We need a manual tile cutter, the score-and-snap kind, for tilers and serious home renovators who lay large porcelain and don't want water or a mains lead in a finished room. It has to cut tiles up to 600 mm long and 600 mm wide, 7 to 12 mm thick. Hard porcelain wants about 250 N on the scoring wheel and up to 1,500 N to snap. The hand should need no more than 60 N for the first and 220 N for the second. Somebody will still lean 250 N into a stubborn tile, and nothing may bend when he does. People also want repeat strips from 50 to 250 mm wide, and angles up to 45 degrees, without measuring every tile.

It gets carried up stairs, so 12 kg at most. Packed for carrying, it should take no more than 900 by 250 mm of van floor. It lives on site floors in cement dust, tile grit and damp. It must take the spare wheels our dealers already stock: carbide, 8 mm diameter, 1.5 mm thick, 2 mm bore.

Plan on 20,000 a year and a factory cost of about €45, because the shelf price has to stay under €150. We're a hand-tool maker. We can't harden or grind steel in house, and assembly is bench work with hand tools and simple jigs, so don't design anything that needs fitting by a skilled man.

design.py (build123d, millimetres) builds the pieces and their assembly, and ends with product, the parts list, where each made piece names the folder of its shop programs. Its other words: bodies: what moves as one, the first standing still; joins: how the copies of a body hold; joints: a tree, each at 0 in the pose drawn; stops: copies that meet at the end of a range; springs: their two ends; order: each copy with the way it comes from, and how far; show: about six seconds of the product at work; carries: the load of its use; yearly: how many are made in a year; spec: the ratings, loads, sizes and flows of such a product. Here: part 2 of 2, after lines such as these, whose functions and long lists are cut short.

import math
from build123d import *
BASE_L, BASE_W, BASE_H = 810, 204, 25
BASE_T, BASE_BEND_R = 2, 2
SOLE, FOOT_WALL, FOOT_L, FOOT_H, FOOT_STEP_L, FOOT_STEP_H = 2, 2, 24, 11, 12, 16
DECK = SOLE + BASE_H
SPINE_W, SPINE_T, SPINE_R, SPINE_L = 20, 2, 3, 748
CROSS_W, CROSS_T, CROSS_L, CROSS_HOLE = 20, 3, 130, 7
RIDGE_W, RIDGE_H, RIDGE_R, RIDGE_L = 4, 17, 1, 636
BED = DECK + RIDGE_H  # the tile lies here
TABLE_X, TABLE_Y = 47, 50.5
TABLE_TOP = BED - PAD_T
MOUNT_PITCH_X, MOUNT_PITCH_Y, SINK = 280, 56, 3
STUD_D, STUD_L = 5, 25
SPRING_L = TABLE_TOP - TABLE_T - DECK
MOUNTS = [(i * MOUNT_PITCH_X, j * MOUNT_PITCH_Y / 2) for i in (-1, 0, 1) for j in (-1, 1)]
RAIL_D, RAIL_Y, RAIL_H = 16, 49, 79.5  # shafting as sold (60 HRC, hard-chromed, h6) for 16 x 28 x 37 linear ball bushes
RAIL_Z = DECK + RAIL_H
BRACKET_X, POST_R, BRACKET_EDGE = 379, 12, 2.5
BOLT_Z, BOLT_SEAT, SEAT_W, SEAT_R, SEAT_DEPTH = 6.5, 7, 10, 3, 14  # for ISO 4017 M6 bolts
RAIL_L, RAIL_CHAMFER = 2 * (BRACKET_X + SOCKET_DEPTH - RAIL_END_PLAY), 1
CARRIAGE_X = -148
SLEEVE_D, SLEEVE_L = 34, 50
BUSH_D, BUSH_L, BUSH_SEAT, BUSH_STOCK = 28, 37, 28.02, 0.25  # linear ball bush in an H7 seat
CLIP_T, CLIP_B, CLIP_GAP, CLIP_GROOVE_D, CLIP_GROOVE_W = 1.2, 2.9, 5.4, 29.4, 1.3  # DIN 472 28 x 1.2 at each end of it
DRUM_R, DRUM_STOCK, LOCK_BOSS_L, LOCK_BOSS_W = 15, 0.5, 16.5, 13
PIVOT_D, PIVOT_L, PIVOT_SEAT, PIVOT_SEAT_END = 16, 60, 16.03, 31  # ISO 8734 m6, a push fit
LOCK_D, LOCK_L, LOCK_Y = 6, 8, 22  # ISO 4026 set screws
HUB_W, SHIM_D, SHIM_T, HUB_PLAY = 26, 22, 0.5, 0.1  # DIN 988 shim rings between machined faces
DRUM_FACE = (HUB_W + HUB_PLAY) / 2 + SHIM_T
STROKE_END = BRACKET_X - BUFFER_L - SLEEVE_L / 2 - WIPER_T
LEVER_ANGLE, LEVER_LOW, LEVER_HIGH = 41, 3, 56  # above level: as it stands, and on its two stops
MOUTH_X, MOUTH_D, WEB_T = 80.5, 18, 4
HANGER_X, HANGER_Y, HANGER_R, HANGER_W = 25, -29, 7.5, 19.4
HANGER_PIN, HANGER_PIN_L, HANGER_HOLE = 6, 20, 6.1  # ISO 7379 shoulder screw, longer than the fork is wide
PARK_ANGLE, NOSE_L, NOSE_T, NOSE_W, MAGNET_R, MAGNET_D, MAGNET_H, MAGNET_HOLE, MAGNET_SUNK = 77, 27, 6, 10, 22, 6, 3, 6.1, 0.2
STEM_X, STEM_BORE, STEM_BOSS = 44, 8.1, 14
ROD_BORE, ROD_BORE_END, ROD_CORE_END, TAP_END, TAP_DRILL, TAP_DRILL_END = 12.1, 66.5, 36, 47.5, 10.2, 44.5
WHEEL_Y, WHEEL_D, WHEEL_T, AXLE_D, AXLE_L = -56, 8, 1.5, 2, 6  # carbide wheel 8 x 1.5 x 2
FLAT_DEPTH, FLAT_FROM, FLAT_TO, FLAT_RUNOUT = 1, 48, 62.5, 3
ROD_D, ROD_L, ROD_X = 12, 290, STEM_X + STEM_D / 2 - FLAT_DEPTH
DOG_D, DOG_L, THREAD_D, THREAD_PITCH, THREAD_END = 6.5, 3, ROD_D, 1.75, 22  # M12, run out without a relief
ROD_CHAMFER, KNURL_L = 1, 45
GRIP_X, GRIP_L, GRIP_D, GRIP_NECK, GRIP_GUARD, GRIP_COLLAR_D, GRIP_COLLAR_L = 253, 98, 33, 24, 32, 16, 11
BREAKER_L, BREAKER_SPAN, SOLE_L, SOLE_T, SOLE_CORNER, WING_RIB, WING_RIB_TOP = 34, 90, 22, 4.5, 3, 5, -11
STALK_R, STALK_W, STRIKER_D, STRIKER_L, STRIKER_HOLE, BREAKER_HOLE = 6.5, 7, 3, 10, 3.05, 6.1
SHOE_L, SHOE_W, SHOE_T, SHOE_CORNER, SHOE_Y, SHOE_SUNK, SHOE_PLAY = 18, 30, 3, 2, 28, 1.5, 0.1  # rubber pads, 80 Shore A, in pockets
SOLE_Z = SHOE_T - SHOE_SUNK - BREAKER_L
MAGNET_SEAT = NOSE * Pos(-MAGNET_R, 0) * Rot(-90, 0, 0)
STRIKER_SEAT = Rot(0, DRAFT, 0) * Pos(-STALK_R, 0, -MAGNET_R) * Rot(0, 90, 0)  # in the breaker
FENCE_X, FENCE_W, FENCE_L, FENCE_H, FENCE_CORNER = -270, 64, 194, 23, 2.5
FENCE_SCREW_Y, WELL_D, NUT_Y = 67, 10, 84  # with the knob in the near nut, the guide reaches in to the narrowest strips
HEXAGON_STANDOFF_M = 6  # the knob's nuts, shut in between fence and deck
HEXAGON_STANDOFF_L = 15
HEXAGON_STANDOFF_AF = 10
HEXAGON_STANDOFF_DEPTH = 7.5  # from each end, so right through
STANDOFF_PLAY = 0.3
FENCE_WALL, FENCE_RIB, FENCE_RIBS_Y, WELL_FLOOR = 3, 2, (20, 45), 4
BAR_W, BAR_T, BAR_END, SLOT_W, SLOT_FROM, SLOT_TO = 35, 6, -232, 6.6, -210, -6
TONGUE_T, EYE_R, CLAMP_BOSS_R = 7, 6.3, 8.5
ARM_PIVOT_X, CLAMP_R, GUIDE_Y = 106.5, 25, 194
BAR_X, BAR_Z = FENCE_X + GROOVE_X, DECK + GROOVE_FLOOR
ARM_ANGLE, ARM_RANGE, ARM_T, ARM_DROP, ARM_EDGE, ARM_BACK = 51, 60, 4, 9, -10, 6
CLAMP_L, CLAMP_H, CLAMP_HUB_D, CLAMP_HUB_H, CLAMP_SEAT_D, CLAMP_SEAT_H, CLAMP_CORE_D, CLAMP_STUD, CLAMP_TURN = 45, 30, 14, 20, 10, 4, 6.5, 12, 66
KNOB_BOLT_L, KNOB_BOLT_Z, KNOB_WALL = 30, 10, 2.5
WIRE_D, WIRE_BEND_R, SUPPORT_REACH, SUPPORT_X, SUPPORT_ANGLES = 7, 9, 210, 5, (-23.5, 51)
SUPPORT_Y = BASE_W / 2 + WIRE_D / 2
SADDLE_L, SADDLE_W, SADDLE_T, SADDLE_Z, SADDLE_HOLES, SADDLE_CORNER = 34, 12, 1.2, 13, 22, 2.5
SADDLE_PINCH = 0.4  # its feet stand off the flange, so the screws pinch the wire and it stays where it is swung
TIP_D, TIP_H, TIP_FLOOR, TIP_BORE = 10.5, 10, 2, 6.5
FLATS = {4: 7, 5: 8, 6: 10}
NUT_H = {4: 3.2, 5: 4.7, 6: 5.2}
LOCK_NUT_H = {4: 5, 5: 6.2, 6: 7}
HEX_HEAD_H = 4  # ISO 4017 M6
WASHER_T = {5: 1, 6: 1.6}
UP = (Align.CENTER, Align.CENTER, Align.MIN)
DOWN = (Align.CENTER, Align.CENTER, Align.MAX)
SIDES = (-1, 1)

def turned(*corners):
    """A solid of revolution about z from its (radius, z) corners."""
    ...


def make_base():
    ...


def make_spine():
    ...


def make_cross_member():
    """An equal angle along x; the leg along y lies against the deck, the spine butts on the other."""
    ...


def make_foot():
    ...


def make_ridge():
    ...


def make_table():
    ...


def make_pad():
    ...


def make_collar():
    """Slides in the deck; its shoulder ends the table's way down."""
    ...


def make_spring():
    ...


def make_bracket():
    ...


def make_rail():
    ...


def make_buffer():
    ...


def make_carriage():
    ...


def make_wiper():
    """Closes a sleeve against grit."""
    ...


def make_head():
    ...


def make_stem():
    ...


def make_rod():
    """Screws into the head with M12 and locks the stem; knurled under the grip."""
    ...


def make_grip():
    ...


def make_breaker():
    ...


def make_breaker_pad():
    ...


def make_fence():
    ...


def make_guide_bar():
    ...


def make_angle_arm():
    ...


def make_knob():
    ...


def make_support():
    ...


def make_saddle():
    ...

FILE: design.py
def make_support_tip():
    with BuildPart() as tip:
        add(turned((0, 0), (TIP_D / 2 - 0.3, 0, 1.5), (TIP_D / 2, TIP_H - 2), (TIP_D / 2 + 0.4, TIP_H), (TIP_BORE / 2, TIP_H), (TIP_BORE / 2, TIP_FLOOR), (0, TIP_FLOOR)))
    return tip.part

# Bought parts


def hexagon(flats, height):
    with BuildPart(mode=Mode.PRIVATE) as prism:
        with BuildSketch():
            RegularPolygon(flats / 2, 6, major_radius=False)
        extrude(amount=height)
    return prism.part


def ring(bore, d, height):
    return turned((bore / 2, 0), (d / 2, 0), (d / 2, height), (bore / 2, height))


def pin(d, length, c):
    return turned((0, 0), (d / 2 - c, 0), (d / 2, c), (d / 2, length - c), (d / 2 - c, length), (0, length))


def hex_bolt(length):
    with BuildPart(mode=Mode.PRIVATE) as bolt:
        add(hexagon(FLATS[6], HEX_HEAD_H))
        Cylinder(6 / 2, length, align=DOWN)
    return bolt.part


def screw(d, length, head_d, head_h, crown, key=None):
    """A round-headed screw with a hexagon socket, or else a cross recess."""
    with BuildPart() as part:
        add(turned((0, -length), (d / 2, -length), (d / 2, 0), (head_d / 2, 0), (head_d / 2, head_h, crown), (0, head_h)))
        with Locations((0, 0, 0.4 * head_h)):
            if key:
                add(hexagon(key, head_h), mode=Mode.SUBTRACT)
            else:
                for turn in (0, 90):
                    Box(d, d / 5, head_h, rotation=(0, 0, turn), align=UP, mode=Mode.SUBTRACT)
    return part.part


def lock_nut(d):
    with BuildPart() as part:
        add(hexagon(FLATS[d], NUT_H[d]))
        Cylinder(0.45 * FLATS[d], LOCK_NUT_H[d], align=UP)
        Hole(d / 2)
    return part.part


def make_set_screw():
    r = LOCK_D / 2
    with BuildPart() as part:
        add(turned((0, -LOCK_L), (r - 0.6, -LOCK_L), (r, 0.6 - LOCK_L), (r, 0), (0, 0)))
        add(Pos(0, 0, -r) * hexagon(r, r), mode=Mode.SUBTRACT)
    return part.part


def make_circlip():
    with BuildPart() as clip:
        add(ring(CLIP_GROOVE_D - 2 * CLIP_B, CLIP_GROOVE_D, CLIP_T))
        Box(CLIP_GAP, CLIP_GROOVE_D, CLIP_T, align=(Align.CENTER, Align.MAX, Align.MIN), mode=Mode.SUBTRACT)
    return clip.part


def make_shoulder_screw():
    """ISO 7379, 6 x 20, M5; z = 0 at the shoulder's end."""
    with BuildPart() as part:
        add(Pos(0, 0, HANGER_PIN_L) * screw(HANGER_PIN, HANGER_PIN_L, 10, 4.5, 0.4, key=3))
        Cylinder(5 / 2, 9.5, align=DOWN)
    return part.part


def make_hexagon_standoff_standoff():
    up = (Align.CENTER, Align.CENTER, Align.MIN)
    with BuildPart() as standoff:
        Cylinder(0.59 * HEXAGON_STANDOFF_AF, HEXAGON_STANDOFF_L, align=up)
        chamfer(standoff.edges().filter_by(GeomType.CIRCLE), 0.08 * HEXAGON_STANDOFF_AF)  # turned ends, which cut the hexagon's corners
        with BuildSketch():
            RegularPolygon(HEXAGON_STANDOFF_AF / 2, 6, major_radius=False, rotation=30)
        extrude(amount=HEXAGON_STANDOFF_L, mode=Mode.INTERSECT)
        with Locations((0, 0, 0), (0, 0, HEXAGON_STANDOFF_L - HEXAGON_STANDOFF_DEPTH)):
            Cylinder(HEXAGON_STANDOFF_M / 2, HEXAGON_STANDOFF_DEPTH, align=up, mode=Mode.SUBTRACT)  # threads, at their major diameter
    return standoff.part


def make_wheel():
    r, bore, t = WHEEL_D / 2, AXLE_D / 2 + 0.02, WHEEL_T / 2
    return turned((bore, -t), (r - 0.5, -t), (r, 0), (r - 0.5, t), (bore, t))  # ground to a V


def make_clamp_insert():
    with BuildPart() as insert:
        Cylinder(CLAMP_SEAT_D / 2, CLAMP_SEAT_H, align=UP)
        Cylinder(CLAMP_CORE_D / 2, CLAMP_HUB_H - 1, align=UP)
        Cylinder(6 / 2, CLAMP_STUD, align=DOWN)
        with Locations((0, 0, CLAMP_HUB_H - 1)):
            Box(CLAMP_SEAT_D, 1, 2, mode=Mode.SUBTRACT)
    return insert.part


def make_clamp_lever():
    with BuildPart() as lever:
        for x, z, w, h in ((0, 14, 9, 7), (0.3 * CLAMP_L, 18.5, 8, 6), (CLAMP_L, CLAMP_H - 2, 7, 4)):
            with BuildSketch(Plane.YZ.offset(x)):
                with Locations((0, z)):
                    RectangleRounded(w, h, 1.5)
        loft()
        add(turned((0, CLAMP_SEAT_H), (CLAMP_HUB_D / 2, CLAMP_SEAT_H), (CLAMP_HUB_D / 2 - 0.8, CLAMP_HUB_H, 1), (0, CLAMP_HUB_H)))
        Hole(CLAMP_CORE_D / 2 + 0.05)
    return lever.part


# Where the units stand
FLIP = Rot(180, 0, 0)
ALONG_X = Rot(0, 90, 0)
ENDS = [Rot(0, 0, 180), Rot(0, 0, 0)]  # front, rear
UPRIGHT = Plane.YZ.location
CARRIAGE = Pos(CARRIAGE_X, 0, RAIL_Z)
HALVES = [CARRIAGE * Pos(0, s * RAIL_Y) * Rot(90 * s, 0, 0) for s in SIDES]
HEAD = CARRIAGE * Rot(90, 0, 0) * Rot(0, 0, LEVER_ANGLE)
STEM = HEAD * Pos(STEM_X, WHEEL_Y) * Rot(-90, 0, 0)
HANGER = HEAD * Pos(HANGER_X, HANGER_Y)
SHOULDER = HANGER * Pos(0, 0, HANGER_W / 2 - HANGER_PIN_L)
BREAKER = HANGER * Rot(0, 0, -PARK_ANGLE) * Rot(-90, 0, 0)
BRACKETS = [end * Pos(BRACKET_X, 0, DECK) * UPRIGHT for end in ENDS]
BOLTS = [(e * (BRACKET_X + BOLT_Z), s * RAIL_Y) for e in SIDES for s in SIDES]
STUDS = [(TABLE_X + x, s * TABLE_Y + y) for s in SIDES for x, y in MOUNTS]
ARM = Pos(BAR_X + ARM_PIVOT_X, GUIDE_Y, BAR_Z + TONGUE_T)
CLAMP = ARM * Pos(0, CLAMP_R, ARM_T + WASHER_T[6]) * Rot(0, 0, CLAMP_TURN)
KNOB = Pos(BAR_X, NUT_Y, BAR_Z + BAR_T + WASHER_T[6]) * Rot(0, 0, 20)
SUPPORTS = [Pos(SUPPORT_X, s * SUPPORT_Y) * Rot(0, 0, a) for s, a in zip(SIDES, SUPPORT_ANGLES)]
SADDLES = [Pos(SUPPORT_X, s * (BASE_W / 2 + SADDLE_PINCH), SADDLE_Z) * Rot(-90 * s, 0, 0) for s in SIDES]
SADDLE_SCREWS = [place * Pos(e * SADDLE_HOLES / 2, 0) for place in SADDLES for e in SIDES]
UNDERSIDE = DECK - BASE_T

if __name__ == "__main__":
    foot, table, pad, collar, spring, bracket = make_foot(), make_table(), make_pad(), make_collar(), make_spring(), make_bracket()
    rail, buffer, wiper, shoe, support, saddle, tip = make_rail(), make_buffer(), make_wiper(), make_breaker_pad(), make_support(), make_saddle(), make_support_tip()
    stud, big_washer, washer, bush = pin(STUD_D, STUD_L, 0.1), ring(5.3, 15, WASHER_T[5]), ring(6.4, 12, WASHER_T[6]), ring(RAIL_D + 0.04, BUSH_D, BUSH_L)
    nut_m4, nut_m5, nut_m6, standoff, bolt = lock_nut(4), lock_nut(5), lock_nut(6), make_hexagon_standoff_standoff(), hex_bolt(25)
    cross, circlip, small_washer = make_cross_member(), make_circlip(), ring(5.3, 10, WASHER_T[5])
    carriage, set_screw, shim = make_carriage(), make_set_screw(), ring(PIVOT_D + 0.1, SHIM_D, SHIM_T)
    pan_screw, cap_screw = screw(4, 10, 8, 3.1, 1.7), screw(5, 16, 8.5, 5, 0.4, key=4)
    assembly = Compound(children=[
        Pos(0, 0, DECK) * make_base(),  # Base-1
        Pos(FENCE_X + 1, 0, DECK + RIDGE_H / 2) * make_ridge(),  # Ridge-1
        Pos(0, 0, UNDERSIDE - SPINE_W / 2) * make_spine(),  # Spine-1
        *[end * Pos(SPINE_L / 2, 0, UNDERSIDE) * Rot(0, 0, 90) * FLIP * cross for end in ENDS],  # Cross member
        *[Pos(e * BASE_L / 2, s * BASE_W / 2) * Rot(0, 0, a) * foot for e, s, a in ((-1, -1, 0), (1, -1, 90), (1, 1, 180), (-1, 1, 270))],  # Foot
        *[Pos(TABLE_X, s * TABLE_Y, TABLE_TOP) * table for s in SIDES],  # Table

        *[Pos(TABLE_X, s * TABLE_Y, TABLE_TOP) * pad for s in SIDES],  # Pad
        *[Pos(x, y, TABLE_TOP) * FLIP * stud for x, y in STUDS],  # Table stud
        *[Pos(x, y, UNDERSIDE) * collar for x, y in STUDS],  # Collar

        *[Pos(x, y, DECK) * spring for x, y in STUDS],  # Spring
        *[Pos(x, y, UNDERSIDE) * FLIP * big_washer for x, y in STUDS],  # Table washer
        *[Pos(x, y, UNDERSIDE - WASHER_T[5]) * FLIP * nut_m5 for x, y in STUDS],  # Table nut
        *[place * bracket for place in BRACKETS],  # End bracket
        *[Pos(x, y, DECK + BOLT_SEAT) * bolt for x, y in BOLTS],  # Bracket bolt
        *[Pos(x, y, UNDERSIDE - CROSS_T) * FLIP * washer for x, y in BOLTS],  # Bracket washer
        *[Pos(x, y, UNDERSIDE - CROSS_T - WASHER_T[6]) * FLIP * nut_m6 for x, y in BOLTS],  # Bracket nut
        *[Pos(-RAIL_L / 2, s * RAIL_Y, RAIL_Z) * ALONG_X * rail for s in SIDES],  # Rail
        *[Pos(e * BRACKET_X, s * RAIL_Y, RAIL_Z) * Rot(0, -90 * e, 0) * buffer for e in SIDES for s in SIDES],  # Buffer
        *[place * carriage for place in HALVES],  # Carriage
        *[place * Pos(-PIVOT_D / 2 - LOCK_L, 0, RAIL_Y - LOCK_Y) * Rot(0, -90, 0) * set_screw for place in HALVES],  # Pivot screw
        *[place * Pos(0, 0, RAIL_Y - DRUM_FACE) * shim for place in HALVES],  # Pivot shim
        *[CARRIAGE * Pos(-BUSH_L / 2, s * RAIL_Y) * ALONG_X * bush for s in SIDES],  # Ball bush
        *[CARRIAGE * Pos(e * BUSH_L / 2, s * RAIL_Y) * Rot(0, 90 * e, 0) * circlip for e in SIDES for s in SIDES],  # Circlip
        *[CARRIAGE * Pos(e * SLEEVE_L / 2, s * RAIL_Y) * Rot(0, -90 * e, 0) * wiper for e in SIDES for s in SIDES],  # Wiper
        CARRIAGE * Pos(0, -PIVOT_L / 2) * Rot(-90, 0, 0) * pin(PIVOT_D, PIVOT_L, 0.6),  # Pivot pin-1
        HEAD * make_head(),  # Lever head-1
        HEAD * MAGNET_SEAT * Pos(0, 0, MAGNET_SUNK) * pin(MAGNET_D, MAGNET_H, 0.15),  # Magnet-1
        HEAD * Pos(ROD_X, 0) * ALONG_X * make_rod(),  # Lever rod-1
        HEAD * Pos(GRIP_X, 0) * ALONG_X * make_grip(),  # Grip-1
        STEM * make_stem(),  # Stem-1
        STEM * Rot(90, 0, 0) * Pos(0, 0, -AXLE_L / 2) * pin(AXLE_D, AXLE_L, 0.1),  # Axle-1
        STEM * Rot(90, 0, 0) * make_wheel(),  # Wheel-1
        SHOULDER * make_shoulder_screw(),  # Breaker screw-1
        *[SHOULDER * Pos(0, 0, -k * WASHER_T[5]) * small_washer for k in (1, 2)],  # Breaker washer
        SHOULDER * Pos(0, 0, -2 * WASHER_T[5]) * FLIP * nut_m5,  # Breaker nut-1
        BREAKER * make_breaker(),  # Breaker-1
        BREAKER * STRIKER_SEAT * pin(STRIKER_D, STRIKER_L, 0.3),  # Striker-1
        *[BREAKER * Pos(0, s * SHOE_Y, -BREAKER_L) * shoe for s in SIDES],  # Breaker pad
        Pos(FENCE_X, 0, DECK) * make_fence(),  # Fence-1
        *[Pos(BAR_X, s * FENCE_SCREW_Y, DECK + WELL_FLOOR) * cap_screw for s in SIDES],  # Fence screw
        *[Pos(BAR_X, s * FENCE_SCREW_Y, UNDERSIDE) * FLIP * nut_m5 for s in SIDES],  # Fence nut
        *[Pos(BAR_X, s * NUT_Y, DECK + lift) * Rot(0, 0, 30) * standoff for s, lift in zip(SIDES, (0, STANDOFF_PLAY))],  # Knob nut
        Pos(BAR_X, GUIDE_Y, BAR_Z) * make_guide_bar(),  # Guide bar-1
        KNOB * Pos(0, 0, -WASHER_T[6]) * washer,  # Knob washer-1
        KNOB * make_knob(),  # Knob-1
        KNOB * Pos(0, 0, KNOB_BOLT_Z) * hex_bolt(KNOB_BOLT_L),  # Knob bolt-1
        ARM * Rot(0, 0, ARM_ANGLE) * make_angle_arm(),  # Angle arm-1
        CLAMP * Pos(0, 0, -WASHER_T[6]) * washer,  # Clamp washer-1
        CLAMP * make_clamp_insert(),  # Clamp insert-1
        CLAMP * make_clamp_lever(),  # Clamp lever-1
        *[place * support for place in SUPPORTS],  # Support
        *[place * Pos(SUPPORT_REACH, 0) * tip for place in SUPPORTS],  # Support tip
        *[place * saddle for place in SADDLES],  # Saddle
        *[place * Pos(0, 0, SADDLE_T) * pan_screw for place in SADDLE_SCREWS],  # Saddle screw
        *[place * Pos(0, 0, -SADDLE_PINCH - BASE_T) * FLIP * nut_m4 for place in SADDLE_SCREWS],  # Saddle nut
    ])


def copies(name, first, last=None):
    return [f"{name}-{k}" for k in (range(first, last + 1) if last else range(1, first + 1))]


def point(place, *local):
    return list((place * Pos(*local)).position)


def way(place, *local):
    return list((place * Pos(*local)).position - place.position)


def put(names, source, travel):
    return {"put": names.split(", ") if isinstance(names, str) else names, "from": source, "travel": travel}


def made(folder, material, finish, **more):
    return {"folder": folder, "material": material, "finish": finish, **more}


def bought(name, material, finish, grams, **more):
    return {"bought": name, "material": material, "finish": finish, "grams": grams, **more}


def thread(male, d, pitch, start, end):
    return [{"male": male, "d": d, "pitch": pitch, "from": start, "to": end}]


def joint(name, kind, on, moves, at, axis, travel=None, **more):
    return {"name": name, "type": kind, "on": on, "moves": moves, "at": at, "axis": axis, **({"range": travel} if travel else {}), **more}


def stop(name, at, *between):
    return {"joint": name, "at": at, "between": list(between)}


def reaching(x, y, height):
    """The lever's angle at which the point (x, y) of the head is so high above the bed."""
    return math.degrees(math.asin((BED + height - RAIL_Z) / math.hypot(x, y)) - math.atan2(y, x))


def hanging(angle):
    """The lever at this angle, with the breaker plumb."""
    return {"lever": angle - LEVER_ANGLE, "breaker": PARK_ANGLE - angle}


def table_copies(k):
    mounts = len(MOUNTS)
    return {name: copies(name, k * mounts + 1, (k + 1) * mounts) for name in ("Table stud", "Collar", "Spring", "Table washer", "Table nut")}


ABOVE, BELOW, NEAR, FAR, FRONT, REAR = [0, 0, 1], [0, 0, -1], [0, -1, 0], [0, 1, 0], [-1, 0, 0], [1, 0, 0]
ALONG_LEVER, UP_STEM, DOWN_STEM = way(HEAD, 1, 0, 0), way(HEAD, 0, 1, 0), way(HEAD, 0, -1, 0)
TABLES = [table_copies(0), table_copies(1)]
TABLE_NAMES = ["near table", "far table"]
SUPPORT_NAMES = ["near support", "far support"]
BLACK, RED, CAST, WELDED, ZINC = "black paint", "#d6283a paint", "aluminium A380", "structural steel S355", "zinc steel"
CLAMP_NAME = "adjustable clamping lever M6 x 12, lever 45 mm, zinc"

# Ends of travel
LEVER_TRAVEL = [LEVER_LOW - LEVER_ANGLE, LEVER_HIGH - LEVER_ANGLE]
BREAKER_BACK = PARK_ANGLE + 3  # its stalk meets the back of the fork, before its sole meets the wheel
STROKE = [-STROKE_END - CARRIAGE_X, STROKE_END - CARRIAGE_X]
ROD_LOOSE, ROD_OUT = 90, (MOUTH_X - ROD_X) / THREAD_PITCH * 360
RAMP = math.sqrt(FLAT_RUNOUT**2 - (FLAT_RUNOUT - THREAD_PITCH * ROD_LOOSE / 360) ** 2)
STEM_TRAVEL = [-WHEEL_Y + DOG_D / 2 - FLAT_TO - RAMP, -WHEEL_Y - DOG_D / 2 - FLAT_FROM + RAMP]
BAR_TRAVEL = [NUT_Y - GUIDE_Y - SLOT_TO - (SLOT_W - 6) / 2, NUT_Y - GUIDE_Y - SLOT_FROM + (SLOT_W - 6) / 2]
FOLDED = math.degrees(math.asin((TIP_D / 2 + 0.4 - WIRE_D / 2) / SUPPORT_REACH))
SUPPORT_TRAVEL = [sorted((s * FOLDED - a, s * (180 - FOLDED) - a)) for s, a in zip(SIDES, SUPPORT_ANGLES)]
SHOW_TILE = 10
SCORING = reaching(STEM_X, WHEEL_Y, SHOW_TILE + WHEEL_D / 2)
SNAPPING, SNAPPED = (reaching(HANGER_X, HANGER_Y, t + BREAKER_L) for t in (SHOW_TILE, SHOW_TILE - SINK))

product = {
    "name": "Manual twin-rail tile cutter, 600 mm",
    "yearly": 20000,
    "pieces": {
        "Base": made("base", WELDED, RED),
        "Ridge": made("ridge", WELDED, RED),
        "Spine": made("spine", WELDED, RED),
        "Cross member": made("cross_member", WELDED, RED),
        "Foot": made("foot", "rubber EPDM", "black rubber"),
        "Table": made("table", "steel DC01", BLACK),
        "Pad": made("pad", "rubber EPDM", "#333333 rubber"),
        "Collar": made("collar", "cold-heading steel C10C", ZINC),
        "Spring": made("spring", "stainless steel 304", "stainless steel"),
        "End bracket": made("bracket", CAST, BLACK),
        "Rail": made("rail", "hardened shaft steel", "chrome"),
        "Buffer": made("buffer", "rubber NBR", "black rubber"),
        "Carriage": made("carriage", CAST, BLACK, threads=thread(False, LOCK_D, 1, [-LOCK_BOSS_L, 0, RAIL_Y - LOCK_Y], [-PIVOT_D / 2, 0, RAIL_Y - LOCK_Y])),
        "Wiper": made("wiper", "rubber NBR", "#484848 rubber"),
        "Lever head": made("head", CAST, BLACK, threads=thread(False, THREAD_D, THREAD_PITCH, [ROD_BORE_END, 0, 0], [TAP_END, 0, 0])),
        "Lever rod": made("rod", "alloy steel 42CrMo4", "chrome", threads=thread(True, THREAD_D, THREAD_PITCH, [0, 0, DOG_L + ROD_CHAMFER], [0, 0, THREAD_END])),
        "Grip": made("grip", "rubber EPDM", "#383838 rubber"),
        "Stem": made("stem", "steel C45", "nickel"),
        "Breaker": made("breaker", CAST, BLACK),
        "Breaker pad": made("breaker_pad", "rubber NBR", "black rubber"),
        "Fence": made("fence", "PA6-GF30", "black plastic"),
        "Guide bar": made("guide_bar", CAST, "aluminium", threads=thread(False, 6, 1, [ARM_PIVOT_X, CLAMP_R, TONGUE_T], [ARM_PIVOT_X, CLAMP_R, 0])),
        "Angle arm": made("angle_arm", CAST, "aluminium"),
        "Knob": made("knob", "PA6-GF30", "black plastic"),
        "Support": made("support", "mild steel S235", ZINC),
        "Support tip": made("support_tip", "rubber EPDM", "black rubber"),
        "Saddle": made("saddle", "steel DC01", ZINC),
        "Ball bush": bought("linear ball bush 16 x 28 x 37, standard, 774 N", "bearing steel", "ground steel", 69),
        "Circlip": bought("bore circlip DIN 472 28 x 1.2, groove 29.4 x 1.3", "spring steel", "blackened spring steel", 1.8, flexible=True),
        "Pivot pin": bought("hardened dowel pin 16 m6 x 60, steel, ISO 8734", "hardened steel, 60 HRC", "ground steel", 94),
        "Pivot shim": bought("shim ring 16 x 22 x 0.5, steel, DIN 988", "steel strip, cold rolled", "blackened steel", 0.7),
        "Pivot screw": {"bought": "ISO4026 M6x8", "finish": "blackened steel"},
        "Axle": bought("hardened dowel pin 2 m6 x 6, steel, ISO 8734", "hardened steel, 60 HRC", "ground steel", 0.15),
        "Wheel": bought("tungsten carbide scoring wheel 8 x 1.5 x 2", "tungsten carbide", "ground steel", 0.9),
        "Table washer": bought("large or penny washer ISO7093 M5, 15 x 1, zinc steel", "steel", ZINC, 1.2),
        "Clamp insert": bought(CLAMP_NAME, "mild steel", "blackened steel", 8.4, threads=thread(True, 6, 1, [0, 0, 0], [0, 0, -CLAMP_STUD])),
        "Clamp lever": bought(CLAMP_NAME, "zinc die casting", BLACK, 28),
        "Table stud": {"bought": "STUD M5x25"},
        "Table nut": {"bought": "ISO7040 M5"},
        "Bracket bolt": {"bought": "ISO4017 M6x25", "finish": ZINC},
        "Bracket washer": {"bought": "ISO7089 M6"},
        "Bracket nut": {"bought": "ISO7040 M6"},
        "Magnet": {"bought": "MAGNET 6x3"},
        "Striker": {"bought": "ISO2338 3x10"},
        "Breaker screw": bought("shoulder screw 6 x 20, M5, ISO 7379, 12.9", "alloy steel 12.9", "blackened steel", 8.2, threads=thread(True, 5, 0.8, [0, 0, -2.4], [0, 0, -9.5])),
        "Breaker washer": {"bought": "ISO7089 M5"},  # two, to bring the nut past the screw's neck
        "Breaker nut": {"bought": "ISO7040 M5"},
        "Fence screw": {"bought": "ISO4762 M5x16", "finish": "blackened steel"},  # it only holds the fence down on its pegs
        "Fence nut": {"bought": "ISO7040 M5"},
        "Knob nut": bought("hexagon standoff M6 x 15, female-female, 10 across flats, brass", "brass", "brass", 8.2, threads=thread(False, 6, 1, [0, 0, HEXAGON_STANDOFF_L], [0, 0, 0])),
        "Knob washer": {"bought": "ISO7089 M6", "finish": ZINC},
        "Knob bolt": {"bought": "ISO4017 M6x30"},
        "Clamp washer": {"bought": "ISO7089 M6", "finish": "blackened steel"},
        "Saddle screw": {"bought": "ISO7045 M4x10", "finish": ZINC},
        "Saddle nut": {"bought": "ISO10511 M4"},
    },
    "bodies": {
        "frame": ["Base-1"],
        "carriage": [*copies("Carriage", 2), "Pivot pin-1", *copies("Pivot screw", 2), *copies("Pivot shim", 2), *copies("Ball bush", 2), *copies("Circlip", 4), *copies("Wiper", 4)],
        "head": ["Lever head-1", "Magnet-1", "Breaker screw-1", *copies("Breaker washer", 2), "Breaker nut-1"],
        "handle": ["Lever rod-1", "Grip-1"],
        "stem": ["Stem-1", "Axle-1"],
        "wheel": ["Wheel-1"],
        "breaker": ["Breaker-1", "Striker-1", *copies("Breaker pad", 2)],
        **{TABLE_NAMES[k]: [f"Table-{k + 1}", f"Pad-{k + 1}", *t["Table stud"], *t["Collar"], *t["Table washer"], *t["Table nut"]] for k, t in enumerate(TABLES)},
        "bar": ["Guide bar-1", "Clamp washer-1"],
        "knob": ["Knob-1", "Knob bolt-1"],
        "arm": ["Angle arm-1"],
        "clamp": ["Clamp insert-1", "Clamp lever-1"],
        **{name: [f"Support-{k}", f"Support tip-{k}"] for k, name in enumerate(SUPPORT_NAMES, 1)},
    },
    "joins": [
        *[[name, "Base-1", "weld"] for name in ("Ridge-1", "Spine-1", *copies("Cross member", 2))],  # MIG stitch fillets, in a jig
        *[[name, "Spine-1", "weld"] for name in copies("Cross member", 2)],  # down both sides; the open seam below vents the tube
        *[[name, "Base-1", "press"] for name in copies("Foot", 4)],
        *[[f"Pad-{k}", f"Table-{k}", "glue"] for k in (1, 2)],
        *[[name, f"Table-{k}", "press"] for k, t in enumerate(TABLES, 1) for name in t["Table stud"]],
        *[[name, f"Rail-{k % 2 + 1}", "press"] for k, name in enumerate(copies("Buffer", 4))],
        *[[name, f"Carriage-{k % 2 + 1}", "press"] for k, name in enumerate(copies("Wiper", 4))],
        *[[name, f"Carriage-{k % 2 + 1}", "snap"] for k, name in enumerate(copies("Circlip", 4))],
        ["Magnet-1", "Lever head-1", "glue"],
        ["Grip-1", "Lever rod-1", "press"],
        ["Axle-1", "Stem-1", "press"],
        ["Striker-1", "Breaker-1", "glue"],
        *[[name, "Breaker-1", "glue"] for name in copies("Breaker pad", 2)],
        ["Knob-1", "Knob bolt-1", "overmould"],
        *[[f"Support tip-{k}", f"Support-{k}", "press"] for k in (1, 2)],
    ],
    "joints": [
        joint("stroke", "slide", "frame", "carriage", point(CARRIAGE, 0, 0, 0), REAR, STROKE, after={"lever": LEVER_TRAVEL[0], "breaker": 0}),
        # Let go, the lever falls to its lower stop. On its way to the upper one it drops the breaker
        joint("lever", "hinge", "carriage", "head", point(CARRIAGE, 0, 0, 0), NEAR, LEVER_TRAVEL, after={"breaker": PARK_ANGLE - LEVER_LOW - 5}, holds_by="posed"),
        # Dropped, the breaker hangs plumb by its weight; after the snap a finger flicks it back onto the magnet
        joint("breaker", "hinge", "head", "breaker", point(HANGER, 0, 0, 0), NEAR, [0, BREAKER_BACK], holds_by=["Magnet-1", "Striker-1"]),
        # The rod is off its thread after nine turns, and is drawn the rest of the way out of its guide bore
        joint("stem lock", "screw", "head", "handle", point(HEAD, ROD_X, 0, 0), ALONG_LEVER, [0, ROD_OUT], pitch=THREAD_PITCH, comes_out=True),
        # The range is that of the flat; with the rod a further half turn out, the stem pulls right out and is changed
        joint("stem height", "slide", "head", "stem", point(STEM, 0, 0, 0), UP_STEM, STEM_TRAVEL, after={"stem lock": ROD_LOOSE}, holds_by=["Lever rod-1", "Stem-1"]),
        joint("wheel", "hinge", "stem", "wheel", point(STEM, 0, 0, 0), NEAR),
        # The tables also rock on their collars, as the two halves of the tile tilt
        *[joint(name, "slide", "frame", name, [TABLE_X, s * TABLE_Y, DECK], ABOVE, [-SINK, 0]) for s, name in zip(SIDES, TABLE_NAMES)],
        joint("knob", "screw", "frame", "knob", point(KNOB, 0, 0, 0), ABOVE, [0, 8 * 360], pitch=1, comes_out=True),
        # With the knob moved to the near nut, the bar has a second range like this one
        joint("width", "slide", "frame", "bar", [BAR_X, NUT_Y, BAR_Z], FAR, BAR_TRAVEL, after={"knob": 180}, holds_by=["Knob washer-1", "Guide bar-1"]),
        joint("clamp", "screw", "bar", "clamp", point(CLAMP, 0, 0, 0), ABOVE, [0, 7 * 360], pitch=1, comes_out=True),
        joint("angle", "hinge", "bar", "arm", point(ARM, 0, 0, 0), ABOVE, [-ARM_ANGLE, ARM_RANGE - ARM_ANGLE], after={"clamp": 120}, holds_by=["Clamp washer-1", "Angle arm-1"]),
        *[joint(name, "hinge", "frame", name, point(SUPPORTS[k], 0, 0, SADDLE_Z), ABOVE, SUPPORT_TRAVEL[k], holds_by=[f"Saddle-{k + 1}", f"Support-{k + 1}"])
          for k, name in enumerate(SUPPORT_NAMES)],
    ],
    "stops": [
        stop("stroke", STROKE[0], "Wiper-1", "Buffer-1"),
        stop("stroke", STROKE[1], "Wiper-3", "Buffer-3"),
        *[stop("lever", at, "Lever head-1", "Carriage-1") for at in LEVER_TRAVEL],
        *[stop("breaker", at, "Breaker-1", "Lever head-1") for at in (0, BREAKER_BACK)],
        *[stop("stem height", at, "Stem-1", "Lever rod-1") for at in STEM_TRAVEL],
        *[stop(name, at, t[piece][0], "Base-1") for name, t in zip(TABLE_NAMES, TABLES) for at, piece in ((-SINK, "Collar"), (0, "Table washer"))],
        *[stop("width", at, "Guide bar-1", "Knob bolt-1") for at in BAR_TRAVEL],
        *[stop("angle", at, "Angle arm-1", "Clamp insert-1") for at in (-ARM_ANGLE, ARM_RANGE - ARM_ANGLE)],
        *[stop(name, at, f"Support tip-{k + 1}", "Base-1") for k, name in enumerate(SUPPORT_NAMES) for at in SUPPORT_TRAVEL[k]],
    ],
    "springs": [
        {"copy": f"Spring-{k + 1}", "from": ["frame", [x, y, DECK]], "to": [TABLE_NAMES[y > 0], [x, y, DECK + SPRING_L]]} for k, (x, y) in enumerate(STUDS)
    ],
    "order": [
        put("Base-1", ABOVE, 30),
        put("Ridge-1", ABOVE, 30),
        put(copies("Cross member", 2), BELOW, 30),
        put("Spine-1", BELOW, 30),
        put(copies("Foot", 4), BELOW, 30),

        *[step for k, side in ((1, NEAR), (2, FAR)) for step in (
            {"group": f"support {k}", "steps": [put(f"Support-{k}", ABOVE, 30), put(f"Support tip-{k}", BELOW, 20)]}, put(f"@support {k}", side, 20),
            put(f"Saddle-{k}", side, 15), put(copies("Saddle screw", 2 * k - 1, 2 * k), side, 15), put(copies("Saddle nut", 2 * k - 1, 2 * k), [-v for v in side], 15))],
        put(copies("Spring", len(STUDS)), ABOVE, 30),

        *[step for k, t in enumerate(TABLES, 1) for step in (
            {"group": f"table {k}", "steps": [put(f"Table-{k}", ABOVE, 30), put(t["Table stud"], ABOVE, 30), put(f"Pad-{k}", ABOVE, 10), put(t["Collar"], BELOW, 30)]},
            put(f"@table {k}", ABOVE, 40), put(t["Table washer"], BELOW, 30), put(t["Table nut"], BELOW, 30))],
        put(copies("Knob nut", 2), ABOVE, 25),
        put("Fence-1", ABOVE, 30),
        put(copies("Fence screw", 2), ABOVE, 40),
        put(copies("Fence nut", 2), BELOW, 30),
        {"group": "rails", "steps": [
            put("Lever head-1", ABOVE, 30),
            put("Magnet-1", way(HEAD * MAGNET_SEAT, 0, 0, -1), 5),
            {"group": "breaker", "steps": [
                put("Breaker-1", ABOVE, 30), put("Striker-1", way(BREAKER * STRIKER_SEAT, 0, 0, -1), 15), put(copies("Breaker pad", 2), way(BREAKER, 0, 0, -1), 10)]},
            put("@breaker", DOWN_STEM, 30),
            put("Breaker screw-1", NEAR, 40),
            *[put(name, FAR, 15) for name in (*copies("Breaker washer", 2), "Breaker nut-1")],
            {"group": "stem", "steps": [put("Stem-1", ABOVE, 30), put("Wheel-1", DOWN_STEM, 15), put("Axle-1", NEAR, 10)]},
            put("@stem", DOWN_STEM, 80),
            put("Pivot pin-1", FAR, 60),
            *[step for k, side in ((1, NEAR), (2, FAR)) for step in (
                {"group": f"half {k}", "steps": [
                    put(f"Carriage-{k}", ABOVE, 30), put(f"Circlip-{k + 2}", REAR, 15), put(f"Ball bush-{k}", FRONT, 50), put(f"Circlip-{k}", FRONT, 15),
                    put(f"Wiper-{k}", FRONT, 15), put(f"Wiper-{k + 2}", REAR, 15)]},
                put(f"Pivot shim-{k}", side, 25), put(f"@half {k}", side, 40))],
            put(copies("Rail", 2), FRONT, 600),
            put(copies("Buffer", 2), FRONT, 40),
            put(copies("Buffer", 3, 4), REAR, 40),
            put("End bracket-1", FRONT, 20),
            put("End bracket-2", REAR, 20),
            put(copies("Pivot screw", 2), FRONT, 15)]},
        put("@rails", ABOVE, 60),
        {"put": copies("Bracket bolt", 2), "path": [[0, 0, 37], [20, 0, 0]]},
        {"put": copies("Bracket bolt", 3, 4), "path": [[0, 0, 37], [-20, 0, 0]]},
        put(copies("Bracket washer", 4), BELOW, 30),
        put(copies("Bracket nut", 4), BELOW, 30),
        {"group": "handle", "steps": [put("Lever rod-1", ABOVE, 30), put("Grip-1", ALONG_LEVER, 90)]},
        put("@handle", ALONG_LEVER, 45),
        {"group": "guide", "steps": [
            put("Guide bar-1", ABOVE, 30), put("Angle arm-1", ABOVE, 25), put("Clamp washer-1", ABOVE, 15),
            put("Clamp insert-1, Clamp lever-1", ABOVE, 15)]},
        put("@guide", FAR, 150),
        put("Knob washer-1", ABOVE, 10),
        {"group": "knob", "steps": [put("Knob bolt-1", ABOVE, 20), put("Knob-1", ABOVE, 20)]},
        put("@knob", ABOVE, 25),
    ],
    "show": [
        {"move": {"lever": -15, "stroke": 440, "near support": -40, "clamp": 120}, "seconds": 1},
        {"move": {"lever": SCORING - LEVER_ANGLE, "angle": -ARM_ANGLE}, "seconds": 0.6},
        {"move": {"stroke": STROKE[0], "wheel": 1440, "clamp": 0}, "seconds": 1.8},
        {"move": {"lever": 0, "stroke": -140}, "seconds": 0.6},
        {"move": hanging(LEVER_HIGH), "seconds": 0.4},
        {"move": hanging(SNAPPING), "seconds": 0.6},
        {"move": {**hanging(SNAPPED), "near table": -SINK, "far table": -SINK}, "seconds": 0.4},
        {"move": {**hanging(LEVER_ANGLE), "near table": 0, "far table": 0}, "seconds": 0.5},
        {"move": {"breaker": 0}, "seconds": 0.3},
    ],
    "carries": [{"on": ["Pad-1", "Pad-2", "Ridge-1"], "newtons": 120}],  # a 600 x 600 x 14 tile
    "spec": {
        "size": [BASE_L + 2 * FOOT_WALL, None, None],
        "grams": 10000,
        "loads": [{"on": "Breaker-1", "newtons": 1500, "way": way(BREAKER, 0, 0, 1), "at": point(BREAKER, 0, 0, SOLE_Z)},  # snapping, up the stalk
                  {"on": "Breaker screw-1", "newtons": 1500, "way": way(HEAD * Rot(0, 0, -SNAPPING), 0, 1, 0), "at": point(HANGER, 0, 0, 0)},  # the same, as the head meets it
                  {"on": "Wheel-1", "newtons": 250, "way": UP_STEM, "at": point(STEM, 0, 0, -WHEEL_D / 2)},  # scoring
                  {"joint": "lever", "newtons": 250}],  # a hand's full force, 2500 N at the breaker: 1120 N on each bush, which bears 1180 N at rest; on a 7 mm tile it is some 1250 N, which is too much
    },
}
